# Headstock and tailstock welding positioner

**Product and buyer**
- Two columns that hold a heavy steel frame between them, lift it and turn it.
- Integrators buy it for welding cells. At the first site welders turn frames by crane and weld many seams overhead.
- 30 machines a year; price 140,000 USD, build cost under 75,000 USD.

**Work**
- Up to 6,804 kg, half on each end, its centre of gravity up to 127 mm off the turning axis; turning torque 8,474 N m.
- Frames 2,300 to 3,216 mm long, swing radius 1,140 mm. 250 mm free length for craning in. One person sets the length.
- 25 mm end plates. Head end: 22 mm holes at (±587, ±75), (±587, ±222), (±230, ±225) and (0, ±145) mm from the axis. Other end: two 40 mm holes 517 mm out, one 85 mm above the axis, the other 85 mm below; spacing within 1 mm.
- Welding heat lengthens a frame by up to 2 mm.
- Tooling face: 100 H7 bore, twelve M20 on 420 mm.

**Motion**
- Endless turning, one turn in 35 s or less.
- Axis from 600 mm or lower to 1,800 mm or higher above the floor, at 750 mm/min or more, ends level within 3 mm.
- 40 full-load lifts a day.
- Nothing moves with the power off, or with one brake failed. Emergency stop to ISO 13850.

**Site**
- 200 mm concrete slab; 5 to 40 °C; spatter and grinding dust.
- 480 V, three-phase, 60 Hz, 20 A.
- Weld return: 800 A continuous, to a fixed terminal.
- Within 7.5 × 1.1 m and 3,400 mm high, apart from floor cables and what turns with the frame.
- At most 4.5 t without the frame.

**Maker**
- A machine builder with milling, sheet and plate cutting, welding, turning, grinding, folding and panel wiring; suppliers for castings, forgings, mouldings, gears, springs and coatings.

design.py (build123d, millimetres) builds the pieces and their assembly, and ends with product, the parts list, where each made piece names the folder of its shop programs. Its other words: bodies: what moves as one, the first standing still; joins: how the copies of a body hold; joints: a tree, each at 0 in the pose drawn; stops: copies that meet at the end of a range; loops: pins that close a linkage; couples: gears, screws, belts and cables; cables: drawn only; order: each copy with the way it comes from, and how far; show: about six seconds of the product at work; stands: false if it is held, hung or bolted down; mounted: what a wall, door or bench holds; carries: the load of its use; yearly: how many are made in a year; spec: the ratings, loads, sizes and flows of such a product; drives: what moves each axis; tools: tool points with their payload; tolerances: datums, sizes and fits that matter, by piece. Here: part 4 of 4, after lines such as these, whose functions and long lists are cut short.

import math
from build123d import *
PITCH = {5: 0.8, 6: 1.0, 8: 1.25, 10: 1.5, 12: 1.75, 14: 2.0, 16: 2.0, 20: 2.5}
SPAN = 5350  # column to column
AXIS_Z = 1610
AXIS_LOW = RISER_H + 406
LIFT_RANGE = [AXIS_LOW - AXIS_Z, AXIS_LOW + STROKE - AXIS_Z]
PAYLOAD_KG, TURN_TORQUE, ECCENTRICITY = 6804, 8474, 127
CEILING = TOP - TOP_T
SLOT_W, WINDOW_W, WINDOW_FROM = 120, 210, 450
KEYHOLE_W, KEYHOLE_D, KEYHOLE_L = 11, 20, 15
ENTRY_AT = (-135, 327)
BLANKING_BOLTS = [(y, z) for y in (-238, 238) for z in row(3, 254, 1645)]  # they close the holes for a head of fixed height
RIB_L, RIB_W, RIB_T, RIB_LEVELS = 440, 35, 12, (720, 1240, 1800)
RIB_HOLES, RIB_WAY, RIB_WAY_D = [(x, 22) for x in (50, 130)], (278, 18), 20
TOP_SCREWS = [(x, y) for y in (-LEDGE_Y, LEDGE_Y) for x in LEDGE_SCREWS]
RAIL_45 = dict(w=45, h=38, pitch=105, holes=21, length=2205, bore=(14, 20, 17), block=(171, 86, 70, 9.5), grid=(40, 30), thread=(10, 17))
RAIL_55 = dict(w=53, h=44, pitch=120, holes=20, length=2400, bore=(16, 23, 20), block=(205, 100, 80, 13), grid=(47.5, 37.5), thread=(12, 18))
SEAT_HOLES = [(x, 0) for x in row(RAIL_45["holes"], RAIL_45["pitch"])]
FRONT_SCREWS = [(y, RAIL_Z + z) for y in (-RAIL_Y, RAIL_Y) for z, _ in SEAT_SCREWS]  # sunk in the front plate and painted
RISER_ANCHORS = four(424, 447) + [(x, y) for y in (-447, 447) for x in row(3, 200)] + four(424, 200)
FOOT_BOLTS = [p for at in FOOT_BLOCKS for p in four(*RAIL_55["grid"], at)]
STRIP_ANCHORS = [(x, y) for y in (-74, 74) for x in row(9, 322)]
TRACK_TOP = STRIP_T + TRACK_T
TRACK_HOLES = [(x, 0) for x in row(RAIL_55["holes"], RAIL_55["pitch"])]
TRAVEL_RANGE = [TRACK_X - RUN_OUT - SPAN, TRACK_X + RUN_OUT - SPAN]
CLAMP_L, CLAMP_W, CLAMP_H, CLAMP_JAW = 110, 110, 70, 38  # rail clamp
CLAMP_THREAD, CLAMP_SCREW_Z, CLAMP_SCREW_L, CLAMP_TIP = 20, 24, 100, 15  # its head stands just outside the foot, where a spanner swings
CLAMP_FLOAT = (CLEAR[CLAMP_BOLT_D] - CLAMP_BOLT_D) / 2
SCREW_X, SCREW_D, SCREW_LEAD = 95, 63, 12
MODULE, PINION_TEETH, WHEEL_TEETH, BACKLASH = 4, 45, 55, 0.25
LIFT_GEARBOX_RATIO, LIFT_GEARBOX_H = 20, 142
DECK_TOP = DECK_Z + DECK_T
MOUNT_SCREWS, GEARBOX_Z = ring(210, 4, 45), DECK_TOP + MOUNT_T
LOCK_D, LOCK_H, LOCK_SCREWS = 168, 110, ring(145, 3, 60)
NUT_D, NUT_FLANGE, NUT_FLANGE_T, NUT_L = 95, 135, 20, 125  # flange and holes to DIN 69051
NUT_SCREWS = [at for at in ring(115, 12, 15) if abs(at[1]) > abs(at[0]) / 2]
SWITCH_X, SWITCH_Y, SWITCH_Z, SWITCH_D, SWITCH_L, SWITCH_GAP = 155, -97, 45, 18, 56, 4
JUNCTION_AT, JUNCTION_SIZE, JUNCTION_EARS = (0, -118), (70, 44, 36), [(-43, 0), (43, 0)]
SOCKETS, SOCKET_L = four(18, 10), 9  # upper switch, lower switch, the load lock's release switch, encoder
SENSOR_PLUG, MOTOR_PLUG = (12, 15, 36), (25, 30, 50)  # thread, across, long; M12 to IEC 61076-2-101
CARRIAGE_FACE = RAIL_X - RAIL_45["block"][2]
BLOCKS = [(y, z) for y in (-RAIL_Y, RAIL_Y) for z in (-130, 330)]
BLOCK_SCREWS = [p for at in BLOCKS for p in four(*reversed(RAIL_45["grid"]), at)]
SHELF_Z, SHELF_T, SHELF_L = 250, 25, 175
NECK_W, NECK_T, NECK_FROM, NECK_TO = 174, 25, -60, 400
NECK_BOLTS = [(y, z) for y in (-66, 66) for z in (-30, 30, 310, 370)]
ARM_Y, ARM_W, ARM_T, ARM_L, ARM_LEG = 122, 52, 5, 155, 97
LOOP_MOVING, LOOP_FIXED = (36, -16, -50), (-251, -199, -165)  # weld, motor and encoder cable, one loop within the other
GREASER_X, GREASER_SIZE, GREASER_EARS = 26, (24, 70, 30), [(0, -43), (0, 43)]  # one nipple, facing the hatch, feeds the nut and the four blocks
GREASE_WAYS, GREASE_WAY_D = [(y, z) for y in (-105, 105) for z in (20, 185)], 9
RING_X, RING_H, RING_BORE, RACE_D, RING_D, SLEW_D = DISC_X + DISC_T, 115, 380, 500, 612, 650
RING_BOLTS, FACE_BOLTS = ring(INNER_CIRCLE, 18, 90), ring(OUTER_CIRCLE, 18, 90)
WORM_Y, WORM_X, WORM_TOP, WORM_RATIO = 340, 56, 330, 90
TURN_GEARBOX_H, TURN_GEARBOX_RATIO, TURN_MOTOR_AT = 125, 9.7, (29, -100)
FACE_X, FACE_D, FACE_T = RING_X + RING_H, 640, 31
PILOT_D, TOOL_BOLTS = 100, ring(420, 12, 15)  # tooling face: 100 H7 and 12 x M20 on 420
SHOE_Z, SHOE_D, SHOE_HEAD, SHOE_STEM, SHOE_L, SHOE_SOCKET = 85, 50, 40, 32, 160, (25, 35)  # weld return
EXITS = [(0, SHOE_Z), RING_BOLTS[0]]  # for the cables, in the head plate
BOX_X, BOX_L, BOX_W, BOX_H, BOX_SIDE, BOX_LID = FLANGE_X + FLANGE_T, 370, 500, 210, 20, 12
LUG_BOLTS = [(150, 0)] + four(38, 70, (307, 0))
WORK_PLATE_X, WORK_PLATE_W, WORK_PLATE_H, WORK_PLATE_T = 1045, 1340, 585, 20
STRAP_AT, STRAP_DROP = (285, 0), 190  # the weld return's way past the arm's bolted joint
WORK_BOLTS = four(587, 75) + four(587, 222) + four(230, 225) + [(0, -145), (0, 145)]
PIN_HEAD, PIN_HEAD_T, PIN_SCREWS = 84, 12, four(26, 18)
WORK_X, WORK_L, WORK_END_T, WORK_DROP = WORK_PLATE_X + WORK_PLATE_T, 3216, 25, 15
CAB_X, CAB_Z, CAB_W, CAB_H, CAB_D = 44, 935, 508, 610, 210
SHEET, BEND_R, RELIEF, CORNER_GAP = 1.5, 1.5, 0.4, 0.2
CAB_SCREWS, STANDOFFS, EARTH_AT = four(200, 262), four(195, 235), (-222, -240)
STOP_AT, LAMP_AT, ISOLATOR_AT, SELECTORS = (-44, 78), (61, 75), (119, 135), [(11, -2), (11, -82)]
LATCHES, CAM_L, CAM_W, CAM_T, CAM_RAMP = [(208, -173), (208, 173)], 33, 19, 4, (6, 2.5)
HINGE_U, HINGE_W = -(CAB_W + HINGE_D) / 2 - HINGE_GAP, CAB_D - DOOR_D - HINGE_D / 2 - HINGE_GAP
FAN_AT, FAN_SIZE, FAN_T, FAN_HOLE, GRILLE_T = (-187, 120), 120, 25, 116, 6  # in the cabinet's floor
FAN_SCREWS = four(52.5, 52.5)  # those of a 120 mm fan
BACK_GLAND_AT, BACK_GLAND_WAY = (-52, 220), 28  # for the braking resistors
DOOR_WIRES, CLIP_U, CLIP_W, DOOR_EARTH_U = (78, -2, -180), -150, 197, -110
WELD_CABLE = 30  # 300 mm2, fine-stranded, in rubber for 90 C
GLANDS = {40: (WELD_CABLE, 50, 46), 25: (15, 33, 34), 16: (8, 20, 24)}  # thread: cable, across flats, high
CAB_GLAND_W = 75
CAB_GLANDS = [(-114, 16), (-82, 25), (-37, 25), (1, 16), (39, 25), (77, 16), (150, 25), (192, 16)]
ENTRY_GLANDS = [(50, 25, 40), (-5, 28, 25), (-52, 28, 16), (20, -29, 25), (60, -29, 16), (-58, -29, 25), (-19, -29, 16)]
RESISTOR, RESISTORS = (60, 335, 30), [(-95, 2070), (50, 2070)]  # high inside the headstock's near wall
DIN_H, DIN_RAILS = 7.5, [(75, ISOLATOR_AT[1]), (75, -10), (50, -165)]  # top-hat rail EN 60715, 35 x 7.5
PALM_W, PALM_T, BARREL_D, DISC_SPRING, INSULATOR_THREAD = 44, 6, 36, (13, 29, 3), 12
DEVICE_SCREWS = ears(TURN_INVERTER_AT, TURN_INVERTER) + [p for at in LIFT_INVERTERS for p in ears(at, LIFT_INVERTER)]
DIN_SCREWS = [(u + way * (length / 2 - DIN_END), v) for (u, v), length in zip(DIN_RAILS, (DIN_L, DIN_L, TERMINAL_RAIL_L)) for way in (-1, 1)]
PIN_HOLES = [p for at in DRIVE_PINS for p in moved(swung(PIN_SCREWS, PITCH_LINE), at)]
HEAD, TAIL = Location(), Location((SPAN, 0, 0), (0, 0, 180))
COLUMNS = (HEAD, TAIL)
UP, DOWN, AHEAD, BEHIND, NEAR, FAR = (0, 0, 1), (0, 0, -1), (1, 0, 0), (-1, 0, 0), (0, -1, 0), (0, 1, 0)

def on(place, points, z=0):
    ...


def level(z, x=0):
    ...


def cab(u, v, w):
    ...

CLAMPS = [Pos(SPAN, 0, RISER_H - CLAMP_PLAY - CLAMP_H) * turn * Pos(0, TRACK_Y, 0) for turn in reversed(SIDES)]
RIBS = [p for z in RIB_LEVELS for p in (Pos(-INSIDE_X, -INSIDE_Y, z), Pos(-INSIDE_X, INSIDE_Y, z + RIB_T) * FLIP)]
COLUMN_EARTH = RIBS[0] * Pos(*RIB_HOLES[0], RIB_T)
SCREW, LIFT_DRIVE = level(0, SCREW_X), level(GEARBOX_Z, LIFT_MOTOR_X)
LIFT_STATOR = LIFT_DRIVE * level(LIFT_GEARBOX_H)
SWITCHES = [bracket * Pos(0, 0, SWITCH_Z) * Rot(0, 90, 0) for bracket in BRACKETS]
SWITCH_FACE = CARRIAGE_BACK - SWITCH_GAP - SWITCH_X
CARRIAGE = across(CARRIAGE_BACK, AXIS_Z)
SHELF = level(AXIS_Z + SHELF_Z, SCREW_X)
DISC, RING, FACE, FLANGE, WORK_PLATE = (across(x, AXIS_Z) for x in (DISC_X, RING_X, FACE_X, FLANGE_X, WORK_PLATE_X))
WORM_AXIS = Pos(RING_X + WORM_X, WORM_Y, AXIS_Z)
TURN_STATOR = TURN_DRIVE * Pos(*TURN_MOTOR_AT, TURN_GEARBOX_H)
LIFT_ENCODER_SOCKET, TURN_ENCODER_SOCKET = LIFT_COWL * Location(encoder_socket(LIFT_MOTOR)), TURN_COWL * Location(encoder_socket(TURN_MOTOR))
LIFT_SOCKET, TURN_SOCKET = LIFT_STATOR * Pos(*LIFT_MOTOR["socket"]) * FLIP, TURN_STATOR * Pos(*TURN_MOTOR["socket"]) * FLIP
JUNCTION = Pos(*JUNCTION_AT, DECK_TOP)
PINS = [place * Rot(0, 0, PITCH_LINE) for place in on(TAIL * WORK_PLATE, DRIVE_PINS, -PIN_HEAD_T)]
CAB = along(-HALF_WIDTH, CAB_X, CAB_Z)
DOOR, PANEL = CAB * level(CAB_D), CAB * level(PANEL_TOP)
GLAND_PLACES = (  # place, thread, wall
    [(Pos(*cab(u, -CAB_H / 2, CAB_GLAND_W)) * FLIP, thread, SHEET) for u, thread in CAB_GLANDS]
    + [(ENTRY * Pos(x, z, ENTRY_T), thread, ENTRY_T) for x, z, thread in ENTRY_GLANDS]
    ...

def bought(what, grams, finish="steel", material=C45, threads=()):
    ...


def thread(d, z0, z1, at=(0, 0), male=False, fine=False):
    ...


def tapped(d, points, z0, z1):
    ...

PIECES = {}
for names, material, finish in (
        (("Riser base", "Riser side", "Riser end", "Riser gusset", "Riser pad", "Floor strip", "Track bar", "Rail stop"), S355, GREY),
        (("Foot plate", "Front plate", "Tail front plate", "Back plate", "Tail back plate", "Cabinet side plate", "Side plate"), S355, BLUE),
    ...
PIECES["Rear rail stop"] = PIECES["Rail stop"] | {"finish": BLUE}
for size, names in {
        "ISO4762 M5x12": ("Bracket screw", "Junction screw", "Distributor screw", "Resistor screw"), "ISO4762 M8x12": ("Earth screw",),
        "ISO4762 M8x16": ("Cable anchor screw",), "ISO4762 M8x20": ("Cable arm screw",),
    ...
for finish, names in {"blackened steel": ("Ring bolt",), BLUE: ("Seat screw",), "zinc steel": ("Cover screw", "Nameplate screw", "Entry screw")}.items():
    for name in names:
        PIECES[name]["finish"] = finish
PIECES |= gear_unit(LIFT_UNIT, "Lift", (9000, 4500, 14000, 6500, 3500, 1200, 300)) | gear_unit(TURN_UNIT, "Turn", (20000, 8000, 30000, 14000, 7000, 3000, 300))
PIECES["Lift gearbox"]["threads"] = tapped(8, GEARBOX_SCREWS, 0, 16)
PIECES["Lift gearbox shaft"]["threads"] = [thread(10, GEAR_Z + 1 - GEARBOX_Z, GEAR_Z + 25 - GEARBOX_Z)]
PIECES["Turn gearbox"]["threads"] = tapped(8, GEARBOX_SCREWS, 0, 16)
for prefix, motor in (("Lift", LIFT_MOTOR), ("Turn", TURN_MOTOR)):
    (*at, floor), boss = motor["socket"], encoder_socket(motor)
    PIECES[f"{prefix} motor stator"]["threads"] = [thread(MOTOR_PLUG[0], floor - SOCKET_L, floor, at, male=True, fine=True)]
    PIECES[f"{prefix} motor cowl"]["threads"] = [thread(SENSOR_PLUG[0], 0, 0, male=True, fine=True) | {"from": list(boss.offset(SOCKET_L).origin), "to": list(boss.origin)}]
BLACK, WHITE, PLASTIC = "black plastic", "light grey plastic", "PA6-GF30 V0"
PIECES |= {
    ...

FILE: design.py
    "Door earth stud": bought("weld stud M6 x 12", 3, "copper", "mild steel S235", [thread(6, 12, 0, male=True)]),
    "Toothed lock washer": bought("toothed lock washer DIN 6798 for M6", 0.4, "zinc steel", "spring steel"),
    "Cable clamp": bought("self-adhesive cable clamp with tie", 2, WHITE, "PA6"),
    "Fan": bought("fan 24 V 7 W, 120 x 120 x 25, 170 m3/h", 180, BLACK, "PBT-GF30", tapped(5, FAN_SCREWS, 0, FAN_T)),
    "Filter grille": bought("grille with filter mat for a 120 mm fan", 45, BLACK, "ABS"),
    "Cable lug": bought("crimp cable lug 300 mm2 for M12", 200, "copper", "copper"),
}
for size in GLANDS:
    PIECES[f"Gland M{size}"] = bought(f"cable gland M{size} x 1.5", size, BLACK, "PA6", [thread(size, 0, -13, male=True, fine=True)])
    PIECES[f"Gland nut M{size}"] = bought(f"gland lock nut M{size} x 1.5", size // 5, BLACK, "PA6", [thread(size, 0, 5, fine=True)])

# Copies in one column; the headstock's come first.
EACH = {"Foot bolt": len(FOOT_BOLTS), "Rail seat": 2, "Seat bed": 2, "Seat screw": len(FRONT_SCREWS), "Wall rib": len(RIBS), "Top ledge": 2, "Deck bearer": 2, "Top dowel": 2, "Lift rail": 2,
        "Lift rail screw": 2 * len(SEAT_HOLES), "Top screw": len(TOP_SCREWS), "Cover screw": 4, "Cover stud": 2, "Nameplate": 2, "Nameplate screw": 8, "Entry screw": 8,
        "Blanking bolt": len(BLANKING_BOLTS), "Blanking nut": len(BLANKING_BOLTS), "Deck screw": 4, "Gearbox screw": 4, "End washer": 2, "Gear screw": 2,
        "Gear lock washer": 2, "Mount screw": len(MOUNT_SCREWS), "Rib bush": len(RIB_LEVELS), "Ball nut screw": len(NUT_SCREWS),
        "Load lock screw": 3, "Housing screw": 6, "Buffer": 4, "Switch bracket": 2, "Bracket screw": 4,
        "Limit switch": 2, "Switch nut": 4, "Junction screw": 2, "Sensor plug": len(SOCKETS),
        "Carriage web": 2, "Distributor screw": 2, "Lift block": 4, "Block screw": len(BLOCK_SCREWS), "Neck bolt": len(NECK_BOLTS),
        "Neck dowel": 2, "Neck cheek": 2, "Hub rib": 2, "Ring bolt": len(RING_BOLTS), "Ring dowel": 2, "Faceplate bolt": len(FACE_BOLTS), "Faceplate dowel": 2,
        "Adapter bolt": len(TOOL_BOLTS), "Arm plate": 2, "Arm cheek": 2, "Work lug": 2, "Lug bolt": 2 * len(LUG_BOLTS)}
ENDS = ("head", "tail")
WALLS = (["Cabinet side plate-1", "Side plate-1"], ["Side plate-2", "Side plate-3"])
FRONTS, BACKS = ("Front plate-1", "Tail front plate-1"), ("Back plate-1", "Tail back plate-1")
WORK_PLATES = ("Work plate-1", "Tail work plate-1")


def copies(name, last, first=1):
    return [f"{name}-{n}" for n in range(first, last + 1)]


def of(k, *names):
    """The copies of these pieces in column k."""
    return [copy for name in names for copy in copies(name, (k + 1) * EACH.get(name, 1), k * EACH.get(name, 1) + 1)]


def glands(first, last):
    """(gland, nut, the way that the gland points) for a run of GLAND_PLACES."""
    numbers = [(size, [t for _, t, _ in GLAND_PLACES[:k + 1]].count(size), place) for k, (place, size, _) in enumerate(GLAND_PLACES)]
    return [(f"Gland M{size}-{n}", f"Gland nut M{size}-{n}", Plane(place).z_dir) for size, n, place in numbers[first:last]]


CABINET_GLANDS, HEAD_GLANDS, ANCHOR_GLANDS = glands(0, 8), glands(8, 15), glands(15, 18)
ARM_GLANDS, TAILSTOCK_GLANDS, EXIT_GLANDS, BACK_GLANDS = glands(18, 21), glands(21, 23), glands(23, 25), glands(25, 26)
CARRIAGE_PIECES = ("Carriage plate", "Carriage web", "Carriage rib", "Nut shelf", "Lift block", "Block screw", "Ball nut", "Safety nut", "Ball nut screw", "Grease distributor",
                   "Distributor screw", "Neck flange", "Neck bolt", "Neck dowel", "Neck cheek", "Head plate", "Head hub", "Hub rib", "Ring disc", "Ring bolt", "Ring dowel")
SPINDLE_PIECES = ("Faceplate", "Faceplate bolt", "Faceplate dowel", "Adapter flange", "Adapter pilot", "Adapter bolt", "Arm plate", "Arm cheek", "Work lug", "Lug bolt")
COLUMN_PIECES = ("Foot plate", "Foot bolt", "Rail seat", "Seat bed", "Seat screw", "Wall rib", "Rib bush", "Earth lock washer", "Earth screw", "Top ledge", "Deck bearer", "Top dowel",
                 "Lift rail", "Lift rail screw", "Top plate", "Top screw", "Hoist eye", "Back cover", "Cover stud", "Cover screw", "Nameplate", "Nameplate screw", "Entry screw",
                 "Blanking bolt", "Blanking nut", "Drive deck", "Deck screw", "Gear lubricator", "Gearbox mount", "Mount screw", "Lift gearbox", "Lift motor stator", "Lift motor brake",
                 "Lift motor cowl", "Lift encoder", "Gearbox screw", "Steady bearing outer", "Load lock", "Load lock screw", "Thrust housing", "Thrust bearing outer", "Thrust cap",
                 "Housing screw", "Buffer", "Switch bracket", "Bracket screw", "Limit switch", "Switch nut", "Junction box", "Junction screw", "Sensor plug",
                 "Encoder plug", "Motor plug")
TURN_MOTOR_COPIES = of(0, "Turn gearbox", "Turn motor stator", "Turn motor brake", "Turn motor cowl", "Turn encoder")
OPERATORS = of(0, "Stop button", "Ready lamp", "Selector", "Key switch", "Switch key")
STRAP_ENDS = [[f"{name}-{n}" for name in ("Cable lug", "Terminal washer", "Terminal bolt")] for n in (2, 3)]
PIN_COPIES = of(0, "Drive pin", "Diamond pin")
CLIPS = copies("Cable clamp", len(DOOR_WIRES))

BODIES = {"frame": []}
for k, end in enumerate(ENDS):
    BODIES |= {
        f"{end} carriage": of(k, *CARRIAGE_PIECES),
        f"{end} spindle": of(k, *SPINDLE_PIECES) + [WORK_PLATES[k]],
        f"{end} screw": of(k, "Ball screw", "Screw wheel", "Wheel key", "Load lock rotor", "Load lock key", "Steady bearing inner", "Thrust bearing inner", "Bearing lock nut")
        + of(k, "End washer", "Gear lock washer", "Gear screw")[1::2],
        f"{end} pinion": of(k, "Lift gearbox shaft", "Motor pinion", "Pinion key") + of(k, "End washer", "Gear lock washer", "Gear screw")[::2],
        f"{end} lift rotor": of(k, "Lift motor rotor")}
BODIES["head carriage"] += (of(0, "Slew housing", "Shoe holder", "Shoe spring", "Weld shoe", "Cable arm") + TURN_MOTOR_COPIES + ["Motor plug-3", "Encoder plug-3"]
                            + copies("Worm flange screw", 4) + copies("Head bush", len(EXITS))
                            + copies("Holder washer", 2) + copies("Holder screw", 2) + copies("Cable arm screw", 2) + [copy for pair in ARM_GLANDS for copy in pair[:2]])
BODIES["head spindle"] += ["Slew wheel-1", "Workpiece-1", *copies("Work bolt", len(WORK_BOLTS)), *copies("Work nut", len(WORK_BOLTS)), *STRAP_ENDS[0], *STRAP_ENDS[1]]
BODIES["tail carriage"] += ["Idler inner ring-1"]
BODIES["tail spindle"] += ["Idler outer ring-1", *PIN_COPIES, *copies("Drive pin screw", len(PIN_HOLES)), *copies("Gap spring", 2), *copies("Pin keeper", 2), *copies("Keeper bolt", 2)]
BODIES |= {
    "tailstock": of(1, *COLUMN_PIECES) + WALLS[1] + [FRONTS[1], BACKS[1], "Tail gland plate-2", "Blank plate-1", *copies("Plug screw", 3, 2)]
    + copies("Floor block", 4) + [copy for pair in TAILSTOCK_GLANDS for copy in pair[:2]],
    "worm": ["Slew worm-1", "Turn gearbox shaft-1"],
    "turn rotor": ["Turn motor rotor-1"],
    "near clamp": ["Rail clamp-1", *copies("Clamp bolt", 2)],
    "far clamp": ["Rail clamp-2", *copies("Clamp bolt", 4, 3)],
    "near clamp screw": ["Clamp screw-1"],
    "far clamp screw": ["Clamp screw-2"],
    "door": of(0, "Cabinet door", "Door rim", "Stop legend", "Isolator bezel", "Isolator handle", "Isolator nut") + OPERATORS + copies("Hinge door half", 2) + copies("Legend plate", 3)
    + copies("Contact block", 4) + copies("Latch housing", 2) + copies("Latch nut", 2) + CLIPS + ["Door earth stud-1", "Toothed lock washer-2", "Earth nut-2"],
    "lower latch": of(0, "Latch insert", "Latch cam", "Latch screw"),
    "upper latch": of(1, "Latch insert", "Latch cam", "Latch screw")}


def joined(how, these, those):
    return [[a, b, how] for a in these for b in those]


def paired(how, these, those):
    return [[a, b, how] for a, b in zip(these, those)]


# The welds are MAG fillets, TIG on the cabinet; neck cheeks and hub ribs are bevelled and welded through. The wall ribs are stitched, clear of their holes.
# Each arm is welded round a gauge, and the lugs are ground to their width after welding, so that any work plate fits any arm.
RISER_WALLS = ["Riser end-1", "Riser side-2", "Riser end-2", "Riser side-1"]
JOINS = (joined("weld", ["Riser base-1"], RISER_WALLS + copies("Riser gusset", 16)) + joined("weld", copies("Riser side", 2), copies("Riser end", 2))
         + [[wall, gusset, "weld"] for k, wall in enumerate(RISER_WALLS) for gusset in copies("Riser gusset", 4 * k + 4, 4 * k + 1)]
         + paired("weld", copies("Riser pad", 4), ["Riser end-1", "Riser end-1", "Riser end-2", "Riser end-2"])
         + paired("weld", copies("Riser pad", 4), ["Riser side-2", "Riser side-1", "Riser side-1", "Riser side-2"])
         + paired("weld", copies("Floor strip", 2), copies("Track bar", 2))
         + [["Cabinet-1", "Cabinet rim-1", "weld"], ["Cabinet rim-1", "Door seal-1", "glue"], ["Cabinet-1", "Earth stud-1", "press"]]
         + joined("weld", ["Cabinet-1"], copies("Hinge body half", 2)) + joined("weld", ["Cabinet door-1"], copies("Hinge door half", 2) + ["Door rim-1", "Door earth stud-1"])
         + joined("glue", ["Cabinet door-1"], CLIPS) + paired("press", copies("Hinge body half", 2), copies("Hinge pin", 2))
         + paired("glue", of(0, "Rail stop", "Rear rail stop") + of(1, "Rail stop", "Rear rail stop"), copies("Stop pad", 4))
         + joined("glue", ["Head plate-1"], copies("Head bush", len(EXITS)))
         + joined("press", ["Cabinet-1"], copies("Standoff", 4))
         + joined("snap", ["DIN rail-1"], of(0, "Isolator", "Fuse holder", "Power supply") + copies("Contactor", 2))
         + joined("snap", ["DIN rail-2"], of(0, "PLC", "Safety relay", "Brake relays")) + [["Terminal rail-1", "Terminal strip-1", "snap"]])
for k, walls in enumerate(WALLS):
    JOINS += (joined("weld", of(k, "Foot plate"), [FRONTS[k], BACKS[k]] + of(k, "Deck bearer") + walls) + joined("weld", walls, [FRONTS[k], BACKS[k]])
              + paired("glue", of(k, "Wall rib")[::2], of(k, "Rib bush"))
              + joined("glue", [FRONTS[k]], of(k, "Seat bed")) + paired("glue", of(k, "Rail seat"), of(k, "Seat bed")) + joined("weld", of(k, "Back cover"), of(k, "Cover stud"))
              + paired("weld", walls, of(k, "Top ledge")) + paired("weld", walls * len(RIB_LEVELS), of(k, "Wall rib"))
              + joined("weld", of(k, "Carriage plate"), of(k, "Carriage web", "Carriage rib", "Nut shelf")) + joined("weld", of(k, "Carriage rib", "Nut shelf"), of(k, "Carriage web"))
              + joined("weld", of(k, "Neck cheek"), of(k, "Neck flange", "Head plate")) + joined("weld", of(k, "Head hub"), of(k, "Head plate", "Ring disc"))
              + joined("weld", of(k, "Hub rib"), of(k, "Head plate", "Head hub"))
              + joined("weld", of(k, "Adapter flange"), of(k, "Arm plate", "Arm cheek")) + joined("weld", of(k, "Arm plate"), of(k, "Arm cheek"))
              + joined("weld", [WORK_PLATES[k]], of(k, "Work lug")) + paired("press", of(k, "Adapter flange"), of(k, "Adapter pilot"))
              + paired("press", of(k, "Top ledge"), of(k, "Top dowel")) + joined("press", of(k, "Neck flange"), of(k, "Neck dowel"))
              + joined("press", [("Slew housing-1", "Idler inner ring-1")[k]], of(k, "Ring dowel"))
              + joined("press", [("Slew wheel-1", "Idler outer ring-1")[k]], of(k, "Faceplate dowel"))
              + joined("press", of(k, "Ball screw"), of(k, "Steady bearing inner", "Thrust bearing inner")))


def spot(place):
    return [round(v, 2) for v in place.position]


def hinge(name, on_body, moves, place, axis, **more):
    return {"name": name, "type": "hinge", "on": on_body, "moves": moves, "at": spot(place), "axis": list(axis), **more}


DOOR_SWING, CLAMP_OUT = 164.5, 360 * 10
# At 90 N m each clamp presses both flanks of its rail with 25 kN. At a friction of 0.1 to 0.15 the two hold 10 to 15 kN: twice the drag
# of the work on the pins, or more. The keepers hold the work if the clamps are left slack.
JOINTS = [{"name": "tail travel", "type": "slide", "on": "frame", "moves": "tailstock", "at": [SPAN, 0, TRACK_TOP + RAIL_55["h"]], "axis": list(AHEAD), "range": TRAVEL_RANGE,
           "after": {"near clamp": 180, "far clamp": 180, "near float": 0.5, "far float": 0.5}, "holds_by": ["Clamp screw-1", "Floor rail-1"]}]
COUPLES, DRIVES = [], []
# The lifts have their whole stroke; the controller keeps them level with each other, and keeps each workpiece off the floor.
for k, (end, base, column) in enumerate(zip(ENDS, ("frame", "tailstock"), COLUMNS)):
    JOINTS += [
        {"name": f"{end} lift", "type": "slide", "on": base, "moves": f"{end} carriage", "at": spot(column * CARRIAGE), "axis": list(UP), "range": LIFT_RANGE},
        hinge(f"{end} rotation", f"{end} carriage", f"{end} spindle", column * RING * level(RING_H / 2), AHEAD),
        hinge(f"{end} screw", base, f"{end} screw", column * SHELF, UP),
        hinge(f"{end} pinion", base, f"{end} pinion", column * LIFT_DRIVE, UP),
        hinge(f"{end} lift rotor", base, f"{end} lift rotor", column * LIFT_STATOR, UP)]
    COUPLES += [
        {"follows": f"{end} screw", "drive": f"{end} lift", "ratio": -360 / SCREW_LEAD, "between": of(k, "Ball screw", "Ball nut"), "unit": True},
        {"follows": f"{end} pinion", "drive": f"{end} screw", "ratio": -WHEEL_TEETH / PINION_TEETH, "between": of(k, "Motor pinion", "Screw wheel")},
        {"follows": f"{end} lift rotor", "drive": f"{end} pinion", "ratio": LIFT_GEARBOX_RATIO, "between": of(k, "Lift motor rotor", "Lift gearbox shaft"), "unit": True}]
    # 8.1 N m x 24.4 x 0.92 on a 12 lead at 0.9 gives 86 kN. The rated load asks 41 kN; the inverter limits its torque, and trips, at 55 kN,
    # which puts 55 kN on a block whose static rating is 136
    DRIVES.append({"joint": f"{end} lift", "by": of(k, "Lift motor stator", "Lift motor rotor"), "rated": 80000, "peak": 120000, "speed": 14.4, "brake": True})
JOINTS += [
    hinge("worm", "head carriage", "worm", WORM_AXIS, UP),
    hinge("turn rotor", "head carriage", "turn rotor", TURN_STATOR, UP),
    hinge("door", "frame", "door", Pos(*cab(HINGE_U, 0, HINGE_W)), DOWN, range=[0, DOOR_SWING], after={"lower latch": 90, "upper latch": 90},
          holds_by=["Latch cam-1", "Cabinet rim-1"]),
    *[hinge(f"{name} latch", "door", f"{name} latch", place, NEAR, range=[0, 90], holds_by=[f"Latch cam-{n}", "Cabinet rim-1"])
      for n, name, place in zip((1, 2), ("lower", "upper"), on(DOOR, LATCHES))],
    *[{"name": f"{name} float", "type": "slide", "on": "tailstock", "moves": f"{name} clamp", "at": spot(place * level(CLAMP_H)), "axis": list(way),
       "range": [0, CLAMP_FLOAT], "after": {f"{name} clamp": 180}} for name, place, way in zip(("near", "far"), CLAMPS, (FAR, NEAR))],
    *[{"name": f"{name} clamp", "type": "screw", "on": f"{name} clamp", "moves": f"{name} clamp screw", "at": spot(place * level(CLAMP_SCREW_Z)), "axis": list(way),
       "pitch": PITCH[CLAMP_THREAD], "range": [0, CLAMP_OUT], "comes_out": True} for name, place, way in zip(("near", "far"), CLAMPS, (NEAR, FAR))]]
COUPLES += [
    {"follows": "worm", "drive": "head rotation", "ratio": WORM_RATIO, "between": ["Slew worm-1", "Slew wheel-1"], "unit": True},
    {"follows": "turn rotor", "drive": "worm", "ratio": -TURN_GEARBOX_RATIO, "between": ["Turn motor rotor-1", "Turn gearbox shaft-1"], "unit": True}]
# 29.8 N m x 873 x 0.42 gives 10,900 N m: the rated load, 450 N m of drag in the idler ring, and the rest to speed up
DRIVES.append({"joint": "head rotation", "by": ["Turn motor stator-1", "Turn motor rotor-1"], "rated": 10900, "peak": 16300, "speed": 12, "brake": True})


# ---------------------------------------------------------------- cables
def run(body, d, corners, place=HEAD):
    """Points along straights whose corners are rounded at a little over three diameters; on the floor the cable lies in wide curves."""
    corners = [(place * Pos(*corner)).position for corner in corners]
    points = [(corners[0], (corners[1] - corners[0]).normalized())]
    for a, b, c in zip(corners, corners[1:], corners[2:]):
        arrive, leave = (b - a).normalized(), (c - b).normalized()
        on_floor = max(a.Z, b.Z, c.Z) < d
        reach = 0.3 * min((b - a).length, (c - b).length) if on_floor else 3.15 * d * math.tan(math.radians(arrive.get_angle(leave)) / 2)
        points += [(b - arrive * reach, arrive), (b + leave * reach, leave)]
    points.append((corners[-1], (corners[-1] - corners[-2]).normalized()))
    kept = [point for point, before in zip(points, [None] + points) if before is None or (point[0] - before[0]).length > 1]
    return [[body, [round(v, 1) for v in at], [round(v, 3) for v in way]] for at, way in kept]


def cable(d, *runs, finish="black rubber", place=HEAD):
    return {"d": d, "finish": finish, "through": [point for body, corners in runs for point in run(body, d, corners, place)]}


def wire(d, *runs, finish="dark grey plastic"):
    return cable(d, *runs, finish=finish, place=CAB)


def to_door(n, u):
    return "door", [(CLIP_U - 20, DOOR_WIRES[n], CLIP_W), (u, DOOR_WIRES[n], CLIP_W)]


def from_cabinet(n, z):
    """From its terminals down through floor gland n."""
    u = CAB_GLANDS[n][0]
    return [cab(*corner) for corner in CABINET_LEADS.get(n, [(u, STRIP_FOOT, CAB_GLAND_W)])] + [(*cab(u, 0, CAB_GLAND_W)[:2], z)]


def entry(n, y):
    return ENTRY_AT[0] + ENTRY_GLANDS[n][0], y, ENTRY_AT[1] + ENTRY_GLANDS[n][1]


def hanging_loop(n, riser_y, crest):
    """From the entry plate up the column, through the anchor, and down into the loop that follows the carriage."""
    x, fixed, moving = entry(n, 0)[0], LOOP_FIXED[n], LOOP_MOVING[n]
    bottom = (AXIS_Z + AXIS_LOW) / 2 - 35 - (moving - fixed) / 2
    return [entry(n, riser_y), (x, riser_y, crest), (fixed, ARM_Y, crest), (fixed, ARM_Y, bottom), (moving, ARM_Y, bottom), (moving, ARM_Y, bottom + 200)]


def through_arm(n, z):
    return [(LOOP_MOVING[n], ARM_Y, AXIS_Z - 60), (LOOP_MOVING[n], ARM_Y, AXIS_Z + z)]


def from_plug(place, plug, straight):
    return [tuple((place * level(plug[2] + length)).position) for length in (0, straight)]


def past_the_gearbox(n, x, y, gland):
    """From entry gland n round the back of the gearbox, and out of the column's far side."""
    (start, _, z), end = entry(n, 0), entry(gland, 0)[0]
    return [(start, -y, z), (x, -y, z), (x, y, z), (end, y, z)]


def down_to_floor(gland, d, way):
    x, _, z = entry(gland, 0)
    return [(x, way * 400, z), (x, way * 520, d / 2), (x, way * 700, d / 2)]


def to_tailstock(d, lead, gland, shift, feed):
    """shift lays the two cables side by side."""
    floor = [(u + i * shift, v + j * shift, d / 2) for u, v, i, j in FLOOR_RUN]
    return cable(d, ("frame", lead + down_to_floor(gland, d, 1) + floor), ("tailstock", [(TAIL * Pos(*corner)).position for corner in down_to_floor(gland, d, -1)[::-1] + feed]))


def to_switch(n):
    return [tuple((SWITCHES[n] * level(SWITCH_FACE - SWITCH_L - length)).position) for length in (35, 0)]


def grease_line(outlet, z, *corners):
    """From the distributor's back, down behind the shelf to the height z; heights count from the axis."""
    back, top = GREASER_X - GREASER_SIZE[0] / 2, SHELF_Z + SHELF_T + 8
    return [(x, y, AXIS_Z + h) for x, y, h in ((back, outlet, top), (back - 17, outlet, top), (back - 17, outlet, z), *corners)]


def to_block(y, z):
    """Through the carriage plate to the end of the nearest block."""
    middle = min((h for _, h in BLOCKS), key=lambda h: abs(h - z))
    x, end = CARRIAGE_FACE + 16, middle + math.copysign(RAIL_45["block"][0] / 2, z - middle)
    return grease_line(math.copysign(16 if z < middle else 28, y), z, (120, y, z), (x, y, z), (x, y, end))


STRIP_FOOT = DIN_RAILS[2][1] - 28
CABINET_LEADS = {  # of those that don't rise straight into the terminal strip
    0: [(-15, DIN_RAILS[2][1] - 14, 100), (-15, -218, 100), (CAB_GLANDS[0][0], -262, CAB_GLAND_W)],
    1: [(-20, STRIP_FOOT, 42), (-20, -224, 42), (CAB_GLANDS[1][0], -260, CAB_GLAND_W)],
    6: [(ISOLATOR_AT[0], 95, 60), (ISOLATOR_AT[0], 65, 60), (175, 25, 60), (175, -130, 60), (CAB_GLANDS[6][0], -230, CAB_GLAND_W)],
    7: [(125, STRIP_FOOT, 40), (125, -225, 40), (CAB_GLANDS[7][0], -255, CAB_GLAND_W)]}
LIFT_FEED = [entry(3, -130), *from_plug(LIFT_SOCKET, MOTOR_PLUG, 121)[::-1]]
SIGNAL_FEED = [entry(4, -125), (-35, -118, 288)]
STRAP_X = [BOX_X + BARREL_D / 2] * 2 + [WORK_PLATE_X - BARREL_D / 2] * 2
SUPPLY_RUN = [(-50, -550), (-560, -590), (-590, 530), (-630, 1430), (-350, 2430)]
FLOOR_RUN = [(-200, 3150, -1, 1), (7200, 3150, 1, 1), (7200, 1400, 1, -1), (6200, 1000, 1, -1)]  # round the floor that the work sweeps, with slack for the travel
UP_THE_RIBS, LIFT_ENCODER_END = (RIBS[0] * Pos(*RIB_WAY)).position, from_plug(LIFT_ENCODER_SOCKET, SENSOR_PLUG, 22)[::-1]

# Rails: 480 V 3~ 60 Hz, 20 A. The supply cord (4G4) ends on the isolator's shrouded terminals, so nothing else is live with it off, and no mains
# crosses the hinge; then 25 A fuses and two contactors in series lead to the three inverters.
# 24 V 20 A from the power supply, by fused terminals, to PLC, safety relay, brake relays, encoders, limit switches, receiver and fan (12 A in all).
# Weld return 800 A continuous, 300 mm2: work, work plate, strap, adapter flange, faceplate, shoe, terminal bar; the faces between them are bare.
# Earth: cabinet and door on their studs, each motor by its cable, each column by a strap from its lift motor.
# Turn motor 5.5 kW, 9.6 A (15 A peak): turn inverter; its brake: relay 1; one hybrid cable 4G2.5 + (2 x 1.5). Its encoder: PLC, own cable.
# Each lift motor 1.5 kW, 3 A (4.5 A peak): its lift inverter; its brake: relay 2 or 3; its column's load lock, 2.5 A: relay 4 or 5; one hybrid
# cable 4G1.5 + 2 x (2 x 1.5), which loses 1.2 V on the 20 m to the tailstock's lock. A lead from the motor's terminal box goes on to the lock.
# Each column's signal cable goes to a junction box for the lift encoder, two limit switches and the lock's release switch (PLC inputs).
# The encoders are absolute, so the PLC knows both heights and the angle at power-up; it stops both lifts if a lock stays shut or they get 2 mm out of step.
# The stop button opens both channels of the safety relay, which drops the contactors and all five brakes; the lit button resets it.
# The key switch gives control to the pendant or to the door's jog selector.
# The inverters give 150% of their current for a minute. Lowering the full load puts 360 W into each 500 W braking resistor for 106 s, on the
# column's wall and outside the cabinet; the worm doesn't drive back, and needs none.
# The cabinet's own losses are 350 W at most; 60 m3/h through the mats, and the walls, keep its air 13 K over the shop's.
CABLES = [
    cable(15, ("frame", from_cabinet(6, 560) + [(160, -330, 430), (90, -450, 190), (10, -550, 7.5)] + [(u, v, 7.5) for u, v in SUPPLY_RUN[1:]])),  # supply
    # weld return, turn motor and turn encoder
    cable(WELD_CABLE, ("frame", [(90, -268, 365), (90, -268, 180), (-85, -400, 180), entry(0, -325), *hanging_loop(0, -105, 1520)]),
          ("head carriage", through_arm(0, 105) + [(210, 0, AXIS_Z + SHOE_Z), (FACE_X - SHOE_L + 5, 0, AXIS_Z + SHOE_Z)])),
    cable(15, ("frame", from_cabinet(1, 560) + [(-140, -295, 460), entry(1, -295), *hanging_loop(1, -130, 1440)]),
          ("head carriage", through_arm(1, 120) + [(215, 6, 1730), (258, 6, 1730), (302, 6, 1823), (420, 6, 1823), *from_plug(TURN_SOCKET, MOTOR_PLUG, 75)[::-1]])),
    cable(8, ("frame", from_cabinet(0, 560) + [(-187, -275, 470), entry(2, -275), *hanging_loop(2, -140, 1380)]),
          ("head carriage", through_arm(2, 146) + [(215, -10, 1756), (245, -10, 1756), (290, -10, 1842), (398, -10, 1842), (398, 240, 2000),
                                                   *from_plug(TURN_ENCODER_SOCKET, SENSOR_PLUG, 36)[::-1]])),
    cable(15, ("frame", from_cabinet(4, 560) + [(0, -305, 298), entry(3, -305), *LIFT_FEED])),  # head lift motor
    cable(8, ("frame", from_cabinet(5, 560) + [(25, -272, 298), entry(4, -272), *SIGNAL_FEED])),  # its junction box
    to_tailstock(15, from_cabinet(2, 550) + [(-170, -350, 420), entry(5, -335), *past_the_gearbox(5, -288, 140, 3)], 3, 14, LIFT_FEED),
    to_tailstock(8, from_cabinet(3, 560) + [(-130, -345, 400), entry(6, -325), *past_the_gearbox(6, -265, 122, 4)], 4, 0, SIGNAL_FEED),
    cable(7, ("frame", [(242, -236, 1272), (-222, -215, 1280), (-222, -240, 860), (-226, -330, 615), (-45, -380, 560), (160, -340, 545), *from_cabinet(7, 545)[::-1]]),
          finish="#d9784a plastic"),  # pendant receiver
    cable(WELD_CABLE, ("head spindle", [(x, STRAP_AT[0], AXIS_Z - drop) for x, drop in zip(STRAP_X, (38, STRAP_DROP, STRAP_DROP, 38))])),  # strap
    # braking resistors
    cable(8, ("frame", [cab(-68, -45, 92), cab(-68, 175, 92), cab(*BACK_GLAND_AT, 92), cab(*BACK_GLAND_AT, -40),
                        *[(UP_THE_RIBS.X + 3.5, UP_THE_RIBS.Y, z) for z in (1220, 1930)], (RESISTORS[1][0] - RESISTOR[0] / 2, UP_THE_RIBS.Y, 1930)])),
    cable(6, ("frame", [(x + way * RESISTOR[0] / 2, -183, 1960) for (x, _), way in zip(RESISTORS, (1, -1))]))]
for end, base, column in zip(ENDS, ("frame", "tailstock"), COLUMNS):
    CABLES += [cable(6, (base, from_plug(socket_place, SENSOR_PLUG, straight) + corners), place=column)
               for socket_place, (straight, corners) in zip(on(JUNCTION, SOCKETS, JUNCTION_SIZE[2]), (
                   (40, [(UP_THE_RIBS.X - 4, UP_THE_RIBS.Y, 440), *[(UP_THE_RIBS.X - 4, y, CEILING - SWITCH_Z) for y in (UP_THE_RIBS.Y, -SWITCH_Y)], to_switch(1)[1]]),
                   (40, [(60, -125, 377), *to_switch(0)]),
                   (75, [(50, -50, DECK_TOP + LOCK_H + 37), (50, -50, DECK_TOP + LOCK_H)]),  # the load lock's release switch
                   (40, [(*LIFT_ENCODER_END[0][:2], 440), *LIFT_ENCODER_END])))]
    strap = [(-230, -30, 584), (-230, -30, 780), *[(COLUMN_EARTH * level(z)).position for z in (48, 9)]]
    lock_lead = [(-200, 40, 469), *[(x, y, DECK_TOP + LOCK_H + 20) for x, y in ((-200, 40), (-150, 80), (-60, 80), (40, 40))], (40, 40, DECK_TOP + LOCK_H)]
    CABLES += [cable(6, (base, strap), finish="#7fb428 plastic", place=column), cable(6, (base, lock_lead), place=column)]
    to_nut = grease_line(0, SHELF_Z - NUT_FLANGE_T / 2, (SCREW_X - NUT_FLANGE / 2, 0, SHELF_Z - NUT_FLANGE_T / 2))
    CABLES += [cable(4, (f"{end} carriage", line), finish="white plastic", place=column) for line in [to_nut] + [to_block(*way) for way in GREASE_WAYS]]  # grease lines
CABLES += [wire(6, ("frame", corners)) for corners in (
    [(119, 175, 50), (119, 200, 50), (70, 200, 50), (70, 175, 50)],  # isolator to fuses
    [(55, 95, 50), (55, 68, 50), (12, 68, 50), (12, 95, 50)],  # fuses to contactor
    [(8, 175, 50), (8, 200, 50), (-35, 200, 50), (-35, 175, 50)],  # contactor to contactor
    [(-35, 95, 65), (-35, 72, 65), (-75, 72, 65)],  # contactor to inverters
    [(-100, 60, 100), (-100, -45, 100)], [(-160, 60, 100), (-160, -45, 100)],
    [(-75, 90, 120), (-47, 90, 120), (-47, -110, 120), (-20, -110, 65), (-20, -137, 65)],  # inverters to the motors' terminals
    [(-170, -205, 30), (-170, -235, 30), (-33, -235, 30), (-33, STRIP_FOOT, 30)], [(-54, -175, 60), (-40, -175, 60)],
    [(-134, -60, 92), (-126, -60, 92)],  # to the braking resistors' cable
    [(50, 175, 65), (50, 225, 65), (180, 225, 65), (180, 197, 65)])]  # fuses to power supply
CABLES += [wire(4, ("frame", corners), finish="blue plastic") for corners in (
    [(153, 73, 42), (153, 55, 42), (125, 55, 42), (125, 30, 42)], [(165, 73, 33), (165, 56, 33), (72, 56, 33), (72, 40, 33)],  # 24 V
    [(95, 40, 62), (95, 80, 62), (22, 80, 62), (22, 95, 62)],  # the contactors' coils
    [(95, -60, 55), (95, -80, 55), (122, -80, 55), (122, -50, 55)], [(65, -60, 40), (65, -80, 40), (92, -80, 40), (92, -60, 40)], [(-50, 20, 55), (-85, 20, 55), (-85, 60, 55)],
    [(134, -50, 68), (134, -137, 68)], [(30, -60, 68), (30, -137, 68)])]  # brakes and signals to the terminals
CABLES += [
    wire(4, ("frame", [(15, STRIP_FOOT, 34), (15, -250, 34), (-190, -250, 34), (*EARTH_AT, 34), (*EARTH_AT, 16)]), finish="#7fb428 plastic"),  # earth
    wire(4, ("frame", [(*EARTH_AT, 16), (*EARTH_AT, 150), (-222, -215, 150)]), to_door(2, DOOR_EARTH_U - 3), finish="#7fb428 plastic"),
    wire(4, ("frame", [(-25, -165, 114.5), (-25, -165, 135), (-25, -245, 135), *[(FAN_AT[0], v, FAN_AT[1]) for v in (-245, SHEET + FAN_T - CAB_H / 2)]]), finish="blue plastic"),
    # over the hinge, at 24 V: the stop button, then selector, key switch and lamp
    wire(4, ("frame", [(95, -10, 109.5), (95, -10, 130), (-40, 48, 130), (-215, 48, 130), (-215, 0, 150)]), to_door(0, -59), finish="blue plastic"),
    wire(4, ("frame", [(0, -10, 99.5), (0, -10, 142), (-40, 40, 142), (-235, 40, 142), (-235, -60, 150)]), to_door(1, -4), finish="blue plastic"),
    wire(4, ("door", [(11, -24, 190), (11, -60, 190)]), finish="blue plastic"),
    wire(4, ("door", [(26, -2, 190), (61, -2, 190), (61, 53, 190)]), finish="blue plastic")]


# ---------------------------------------------------------------- order of assembly
def put(names, way=UP, travel=100):
    return {"put": names, "from": [round(v, 3) for v in way], "travel": travel}


def first(*names):
    return {"put": list(names)}


def group(name, *steps):
    return {"group": name, "steps": list(steps)}


def fit_glands(pairs):
    way = pairs[0][2]
    return [put([gland for gland, _, _ in pairs], way, 30), put([nut for _, nut, _ in pairs], -way, 15)]

def column_steps(k):
    """Welds the column, builds its lift unit, gearmotor and head aside, and puts them in."""
    # Each weldment is welded whole, stress-relieved, then machined and painted before anything is fitted to it; the steps leave that out
    end, sign, walls = ENDS[k], 1 - 2 * k, WALLS[k]
    front, back, near, far = (sign, 0, 0), (-sign, 0, 0), (0, -sign, 0), (0, sign, 0)
    switches, brackets, buffers = of(k, "Limit switch"), of(k, "Switch bracket"), of(k, "Buffer")
    ring_unit = (["Slew housing-1", "Slew wheel-1", "Slew worm-1"], ["Idler inner ring-1", "Idler outer ring-1"])[k]

    def switch(n, way):
        nuts = of(k, "Switch nut")[2 * n:2 * n + 2]
        return [put([brackets[n]], way), put(of(k, "Bracket screw")[2 * n:2 * n + 2], way, 20), put([switches[n]], front, 80), put(nuts[:1], front, 30), put(nuts[1:], back, 32)]

    resistors = [{"put": names, "path": [[0, 60, 0], [0, 0, 800]]} for names in (copies("Braking resistor", 2), copies("Resistor screw", 4))]

    def gear_end(n):
        return [put([of(k, name)[n]], DOWN) for name in ("End washer", "Gear lock washer", "Gear screw")]

    steps = [
        *[group(f"{end} wall {n + 1}", first(wall), put(of(k, "Wall rib")[n::2] + of(k, "Top ledge")[n:n + 1], way)) for n, (wall, way) in enumerate(zip(walls, (far, near)))],
        # Each rail is screwed to its seat on the bench, against the shoulder. In the column the pair is set true on a spacing gauge,
        # bedded, and tightened from outside once the bed is hard.
        *[group(f"{end} rail {n + 1}", first(of(k, "Rail seat")[n]), put([of(k, "Lift rail")[n]], back),
                put(of(k, "Lift rail screw")[n * len(SEAT_HOLES):(n + 1) * len(SEAT_HOLES)], back, 60)) for n in (0, 1)],
        group(f"{end} column", first(*of(k, "Foot plate")), put(of(k, "Deck bearer")), put([FRONTS[k]]), put([f"@{end} wall 1"], near), put([f"@{end} wall 2"], far),
              put([BACKS[k]], back), put([f"@{end} rail 1"], UP, 2300), put([f"@{end} rail 2"], UP, 2300), put(of(k, "Seat screw"), front, 40),
              {"put": of(k, "Seat bed"), "in_place": "poured"},
              *[{"put": of(k, name), "path": [[0, 0, 30], [0, 100 * sign, 0], [0, 0, 2000]]} for name in ("Rib bush", "Earth lock washer", "Earth screw")],
              *(resistors if k == 0 else [])),
        put([f"@{end} column"]), put(of(k, "Foot bolt"), UP, 50),
        group(f"{end} deck", first(*of(k, "Drive deck")), *switch(0, UP), put(of(k, "Load lock", "Load lock rotor")), put(of(k, "Load lock screw"), DOWN, 50),
              put(buffers[:2] + of(k, "Gear lubricator")), put(of(k, "Junction box")), put(of(k, "Junction screw"), UP, 20), put(of(k, "Sensor plug"), UP, 20)),
        group(f"{end} thrust", first(*of(k, "Thrust housing")), put(of(k, "Thrust bearing inner", "Thrust bearing outer"))),
        group(f"{end} lift", first(*of(k, "Carriage plate")), put(of(k, "Carriage web"), back), put(of(k, "Carriage rib", "Nut shelf"), back, 200),
              put(of(k, "Lift block"), front), put(of(k, "Block screw"), back, 50), put(of(k, "Grease distributor")), put(of(k, "Distributor screw"), UP, 50),
              {"put": of(k, "Ball screw", "Ball nut", "Safety nut"), "path": [[0, 0, -110], [-14 * sign, 0, 0], [0, 0, -1100]]},
              put(of(k, "Ball nut screw"), DOWN, 70), put(of(k, "Load lock key"), front, 20),
              put([f"@{end} deck"], DOWN, 700), put(of(k, "Steady bearing inner", "Steady bearing outer"), DOWN),
              put(of(k, "Wheel key"), front, 15), put(of(k, "Screw wheel"), DOWN), *gear_end(1),
              put([f"@{end} thrust"], UP, 120), put(of(k, "Bearing lock nut")), put(of(k, "Thrust cap"))),
        put([f"@{end} lift"], UP, 2400),
        group(f"{end} top", first(*of(k, "Top plate")), put(buffers[2:] + of(k, "Hoist eye"), DOWN), *switch(1, DOWN)),
        # With the carriage at the top the nut and the top plate find their places, are tightened, and the dowels are reamed; at the bottom, the deck finds its own.
        put([f"@{end} top"], UP, 150), put(of(k, "Top screw", "Housing screw"), UP, 50), put(of(k, "Top dowel"), UP, 60),
        *[{"put": of(k, "Deck screw")[n:n + 2], "path": [[0, 0, 300], [500 * way * sign, 0, 0]]} for n, way in ((0, -1), (2, 1))],  # by hatch and window
        group(f"{end} gearmotor", first(*of(k, "Gearbox mount")),
              put(of(k, "Lift gearbox", "Lift gearbox shaft", "Lift motor stator", "Lift motor rotor", "Lift motor brake", "Lift motor cowl", "Lift encoder")),
              put(of(k, "Gearbox screw"), DOWN, 50), put(of(k, "Pinion key"), front, 15), put(of(k, "Motor pinion"), DOWN), *gear_end(0),
              put(of(k, "Motor plug"), DOWN, 20), put(of(k, "Encoder plug"), Plane(COLUMNS[k] * LIFT_ENCODER_SOCKET).z_dir, 20)),
        # through the hatch, on a hoist hung from the top plate's eye
        {"put": [f"@{end} gearmotor"], "path": [[0, 0, 330], [-500 * sign, 0, 0]]}, {"put": of(k, "Mount screw"), "path": [[0, 0, 600], [-500 * sign, 0, 0]]}]
    bushes = [put(copies("Head bush", len(EXITS)), front, 200)]
    shoe = [put(["Shoe holder-1"], front), put(copies("Holder washer", 2), front), put(copies("Holder screw", 2), front, 50),
            put(["Shoe spring-1"], front), put(["Weld shoe-1"], front, 200)]
    motor = [put(TURN_MOTOR_COPIES + ["Turn gearbox shaft-1", "Turn motor rotor-1"]), put(["Motor plug-3"], DOWN, 20), put(["Encoder plug-3"], back, 20),
             *[{"put": [f"Worm flange screw-{n}" for n in pair], "path": [[0, 0, -40], [200 * way, 0, 0]]} for pair, way in (((1, 4), 1), ((2, 3), -1))]]
    to_window = WINDOW_FROM + 20 - AXIS_Z - NECK_FROM
    return steps + [
        group(f"{end} ring", first(*ring_unit), put(of(k, "Ring dowel"), back, 50)),
        group(f"{end} head", first(*of(k, "Neck flange")), put(of(k, "Neck cheek"), front), put(of(k, "Head plate"), front),
              put(of(k, "Head hub"), front), put(of(k, "Hub rib"), front, 120), put(of(k, "Ring disc"), front), *(bushes if k == 0 else []),
              put([f"@{end} ring"], front), put(of(k, "Ring bolt"), back, 350), *(shoe + motor if k == 0 else []),
              put(of(k, "Faceplate dowel"), front, 50), put(of(k, "Faceplate"), front), put(of(k, "Faceplate bolt"), front, 60)),
        {"put": [f"@{end} head"], "path": [[5 * sign, 0, 0], [0, 0, to_window], [300 * sign, 0, 0]]},
        put(of(k, "Neck dowel"), back, 600), put(of(k, "Neck bolt"), back, 600),
        put(of(k, "Blanking bolt"), front, 60), put(of(k, "Blanking nut"), back, 40),
        group(f"{end} arm", first(*of(k, "Adapter flange")), put(of(k, "Arm cheek"), front), put(of(k, "Arm plate"), front, 400), put(of(k, "Adapter pilot"), front, 400)),
        put([f"@{end} arm"], front), put(of(k, "Adapter bolt"), front, 500),
        group(f"{end} work plate", first(WORK_PLATES[k]), put(of(k, "Work lug"), back)),
        put([f"@{end} work plate"], front, 300), put(of(k, "Lug bolt")[:len(LUG_BOLTS)], near, 60), put(of(k, "Lug bolt")[len(LUG_BOLTS):], far, 60)]


def cover_steps(k):
    sign = 1 - 2 * k
    front, back, near, far = (sign, 0, 0), (-sign, 0, 0), (0, -sign, 0), (0, sign, 0)
    plate, pairs = (("Gland plate-1", HEAD_GLANDS), ("Tail gland plate-2", TAILSTOCK_GLANDS))[k]
    far_plate = ("@head exit", "Blank plate-1")[k]
    plugs = ([], ["Plug screw-1"], ["Plug screw-2"], ["Plug screw-3"])[2 * k:2 * k + 2]
    return [
        group(f"{ENDS[k]} entry", first(plate), *fit_glands(pairs)),
        put([f"@{ENDS[k]} entry"], near, 40), put(of(k, "Nameplate")[:1], near, 40), put([far_plate], far, 40), put(of(k, "Nameplate")[1:], far, 40),
        put(of(k, "Entry screw")[:4] + of(k, "Nameplate screw")[:4] + plugs[0], near, 20), put(of(k, "Entry screw")[4:] + of(k, "Nameplate screw")[4:] + plugs[1], far, 20),
        group(f"{ENDS[k]} cover", first(*of(k, "Back cover")), put(of(k, "Cover stud"), front)),
        {"put": [f"@{ENDS[k]} cover"], "path": [[0, 0, KEYHOLE_L + 0.5], [-100 * sign, 0, 0]]}, put(of(k, "Cover screw"), back, 30)]


ORDER = [
    first("Riser base-1"), put(copies("Riser side", 2)), put(copies("Riser end", 2)), put(copies("Riser gusset", 16) + copies("Riser pad", 4)),
    put(copies("Riser anchor", len(RISER_ANCHORS)), UP, 20),
    put(copies("Floor strip", 2)), put(copies("Track bar", 2)), put(copies("Track anchor", 2 * len(STRIP_ANCHORS))), put(copies("Floor rail", 2)),
    put(copies("Floor rail screw", 2 * len(TRACK_HOLES))), put(["Floor block-1", "Floor block-4"], AHEAD, 600), put(["Floor block-2", "Floor block-3"], BEHIND, 1500),
    put(copies("Rail clamp", 2)), put(["Clamp screw-1"], NEAR, 40), put(["Clamp screw-2"], FAR, 40), put(copies("Rail stop", 2) + copies("Rear rail stop", 2)), put(copies("Stop screw", 8)),
    put(copies("Stop pad", 4)),
    *column_steps(0), *column_steps(1), put(copies("Clamp bolt", 4), UP, 50), put(["Top bolt-1"], NEAR, 40),
    group("cable arm", first("Cable arm-1"), *fit_glands(ARM_GLANDS)), {"put": ["@cable arm"], "path": [[-60, 0, 0], [0, -60, 0], [-500, 0, 0]]},
    {"put": copies("Cable arm screw", 2), "path": [[-30, 0, 0], [0, -60, 0], [-500, 0, 0]]},
    group("cable anchor", first("Cable anchor-1"), *fit_glands(ANCHOR_GLANDS)), {"put": ["@cable anchor"], "path": [[0, 0, 30], [0, -100, 0], [-300, 0, 0]]},
    {"put": copies("Cable anchor screw", 2), "path": [[0, 0, 80], [0, -100, 0], [-300, 0, 0]]},
    put(copies("Insulator", 2), NEAR, 30), put(["Terminal bar-1"], NEAR), put(copies("Insulator screw", 2), NEAR, 50),
    put(["Cable lug-1"], NEAR), put(["Terminal washer-1", "Terminal washer-4"], NEAR, 30), put(["Terminal bolt-1", "Terminal bolt-4"], NEAR, 40),
    *[put([copy], way, 40) for parts, way in zip(STRAP_ENDS, (AHEAD, BEHIND)) for copy in parts],
    group("cabinet", first("Cabinet-1"), put(["Cabinet rim-1"], NEAR), put(copies("Hinge body half", 2), BEHIND), put(copies("Standoff", 4) + ["Earth stud-1"], FAR, 30),
          put(["Toothed lock washer-1"], NEAR, 30), put(["Earth nut-1"], NEAR, 30), put(["Door seal-1"], NEAR),
          {"put": ["Fan-1"], "path": [[0, 0, 100], [100, 0, 0], [0, -250, 0]]}, put(["Filter grille-1"], DOWN), put(copies("Fan screw", 4), DOWN),
          *fit_glands(CABINET_GLANDS), *fit_glands(BACK_GLANDS), put(["Pendant receiver-1"]), put(["Receiver nut-1"], DOWN, 20)),
    put(["@cabinet"], NEAR, 300), *[put([f"Sealing washer-{n}", f"Sealing washer lip-{n}"], NEAR, 30) for n in range(1, 5)],
    put(copies("Cabinet screw", 4), NEAR, 30), {"put": ["Filter grille-2"], "path": [[0, -100, 0], [0, 0, -30], [0, -150, 0]]}, put(copies("Grille screw", 4), NEAR, 30),
    put(copies("Filter grille", 4, 3), BEHIND), put(copies("Grille screw", 12, 5), BEHIND, 30),
    group("panel", first("Mounting plate-1"), put(["Turn inverter-1", *copies("Lift inverter", 2), *copies("DIN rail", 2), "Terminal rail-1"], NEAR),
          put(copies("Device screw", len(DEVICE_SCREWS)) + copies("DIN rail screw", len(DIN_SCREWS)), NEAR, 20),
          put(of(0, "Isolator", "Isolator shaft", "Fuse holder", "Power supply", "PLC", "Safety relay", "Brake relays", "Terminal strip") + copies("Contactor", 2), NEAR)),
    put(["@panel"], NEAR, 250), put(copies("Mounting plate screw", 4), NEAR, 20),
    group("door", first("Cabinet door-1"), put(["Door rim-1"], FAR), put(copies("Hinge door half", 2), BEHIND),
          put(["Door earth stud-1"], FAR), put(["Toothed lock washer-2"], FAR), put(["Earth nut-2"], FAR), put(CLIPS, FAR),
          put(["Stop legend-1", *copies("Legend plate", 3)], NEAR), put(OPERATORS, NEAR),
          put(["Isolator bezel-1", "Isolator handle-1"], NEAR), put(copies("Contact block", 4) + ["Isolator nut-1"], FAR),
          *[put(of(k, "Latch housing", "Latch insert"), NEAR) for k in (0, 1)], put(copies("Latch nut", 2), FAR), put(copies("Latch cam", 2), FAR), put(copies("Latch screw", 2), FAR)),
    {"put": ["@door"], "path": [[-14, 0, 0], [0, -200, 0]], "aside": {"Isolator shaft-1": [0, 15, 0]}}, put(copies("Hinge pin", 2), UP, 70),
    group("head exit", first("Tail gland plate-1"), *fit_glands(EXIT_GLANDS)), *cover_steps(0), *cover_steps(1),
    put(["Workpiece-1"], NEAR, 2000), *[put([f"Work bolt-{n + 1}" for n, (y, _) in enumerate(WORK_BOLTS) if (y < 0) == near], BEHIND, 120) for near in (True, False)],
    put(copies("Work nut", len(WORK_BOLTS)), AHEAD, 60),
    put(["Gap spring-1"], FAR, 300), put(["Gap spring-2"], NEAR, 300), put(PIN_COPIES, AHEAD), put(copies("Drive pin screw", len(PIN_HOLES)), AHEAD, 40),
    *[{"put": [f"{name}-{n}"], "path": [[-220, 0, 0], [0, 600 * way, 0]]} for n, way in ((1, 1), (2, -1)) for name in ("Pin keeper", "Keeper bolt")]]

product = {
    "name": "Headstock and tailstock welding positioner",
    "yearly": 30,
    "pieces": PIECES,
    "bodies": BODIES,
    "joins": JOINS,
    "joints": JOINTS,
    "stops": [{"joint": "tail travel", "at": TRAVEL_RANGE[0], "between": ["Floor block-2", "Stop pad-3"]},
              {"joint": "tail travel", "at": TRAVEL_RANGE[1], "between": ["Floor block-1", "Stop pad-4"]},
              *[{"joint": f"{name} float", "at": at, "between": between} for n, name in ((1, "near"), (2, "far"))
                for at, between in ((0, [f"Rail clamp-{n}", f"Floor rail-{n}"]), (CLAMP_FLOAT, [f"Clamp bolt-{2 * n}", "Foot plate-2"]))],
              {"joint": "door", "at": DOOR_SWING, "between": ["Cabinet door-1", "Back plate-1"]}],
    # The work ties the two spindles together by the pins; the tailstock is pushed up until the gap springs bear, and clamped.
    "loops": [{"between": ["head spindle", "tail spindle"], "at": spot(pin * level(PIN_HEAD_T + WORK_PLATE_T + 15)), "axis": list(AHEAD)} for pin in PINS],
    "couples": COUPLES,
    "drives": DRIVES,
    "tools": [{"on": WORK_PLATES[k], "at": [(column * Pos(WORK_X, 0)).position.X, ECCENTRICITY, AXIS_Z], "payload_kg": PAYLOAD_KG // 2} for k, column in enumerate(COLUMNS)],
    "cables": CABLES,
    "order": ORDER,
    "show": [{"move": {"head lift": 400, "tail lift": 400}, "seconds": 0.8},
             {"move": {"head rotation": 90, "tail rotation": 90}, "seconds": 1},
             {"move": {"head rotation": 180, "tail rotation": 180}, "seconds": 1},
             {"move": {"head lift": -700, "tail lift": -700}, "seconds": 1.5},
             {"move": {"head lift": 0, "tail lift": 0}, "seconds": 1},
             {"move": {"head rotation": 0, "tail rotation": 0}, "seconds": 1.5}],
    "carries": [{"on": list(WORK_PLATES), "newtons": round(PAYLOAD_KG * 9.81)}],
    "tolerances": {"together": [["Top plate", "Top ledge"]]},
    "stands": False,
    "mounted": ["Riser base-1", *copies("Floor strip", 2), *copies("Riser anchor", len(RISER_ANCHORS)), *copies("Track anchor", 2 * len(STRIP_ANCHORS))],
    "spec": {"grams": 3570000, "volts": 480, "watts": 10200, "loads": [{"joint": "head rotation", "newton_metres": TURN_TORQUE}]},
}
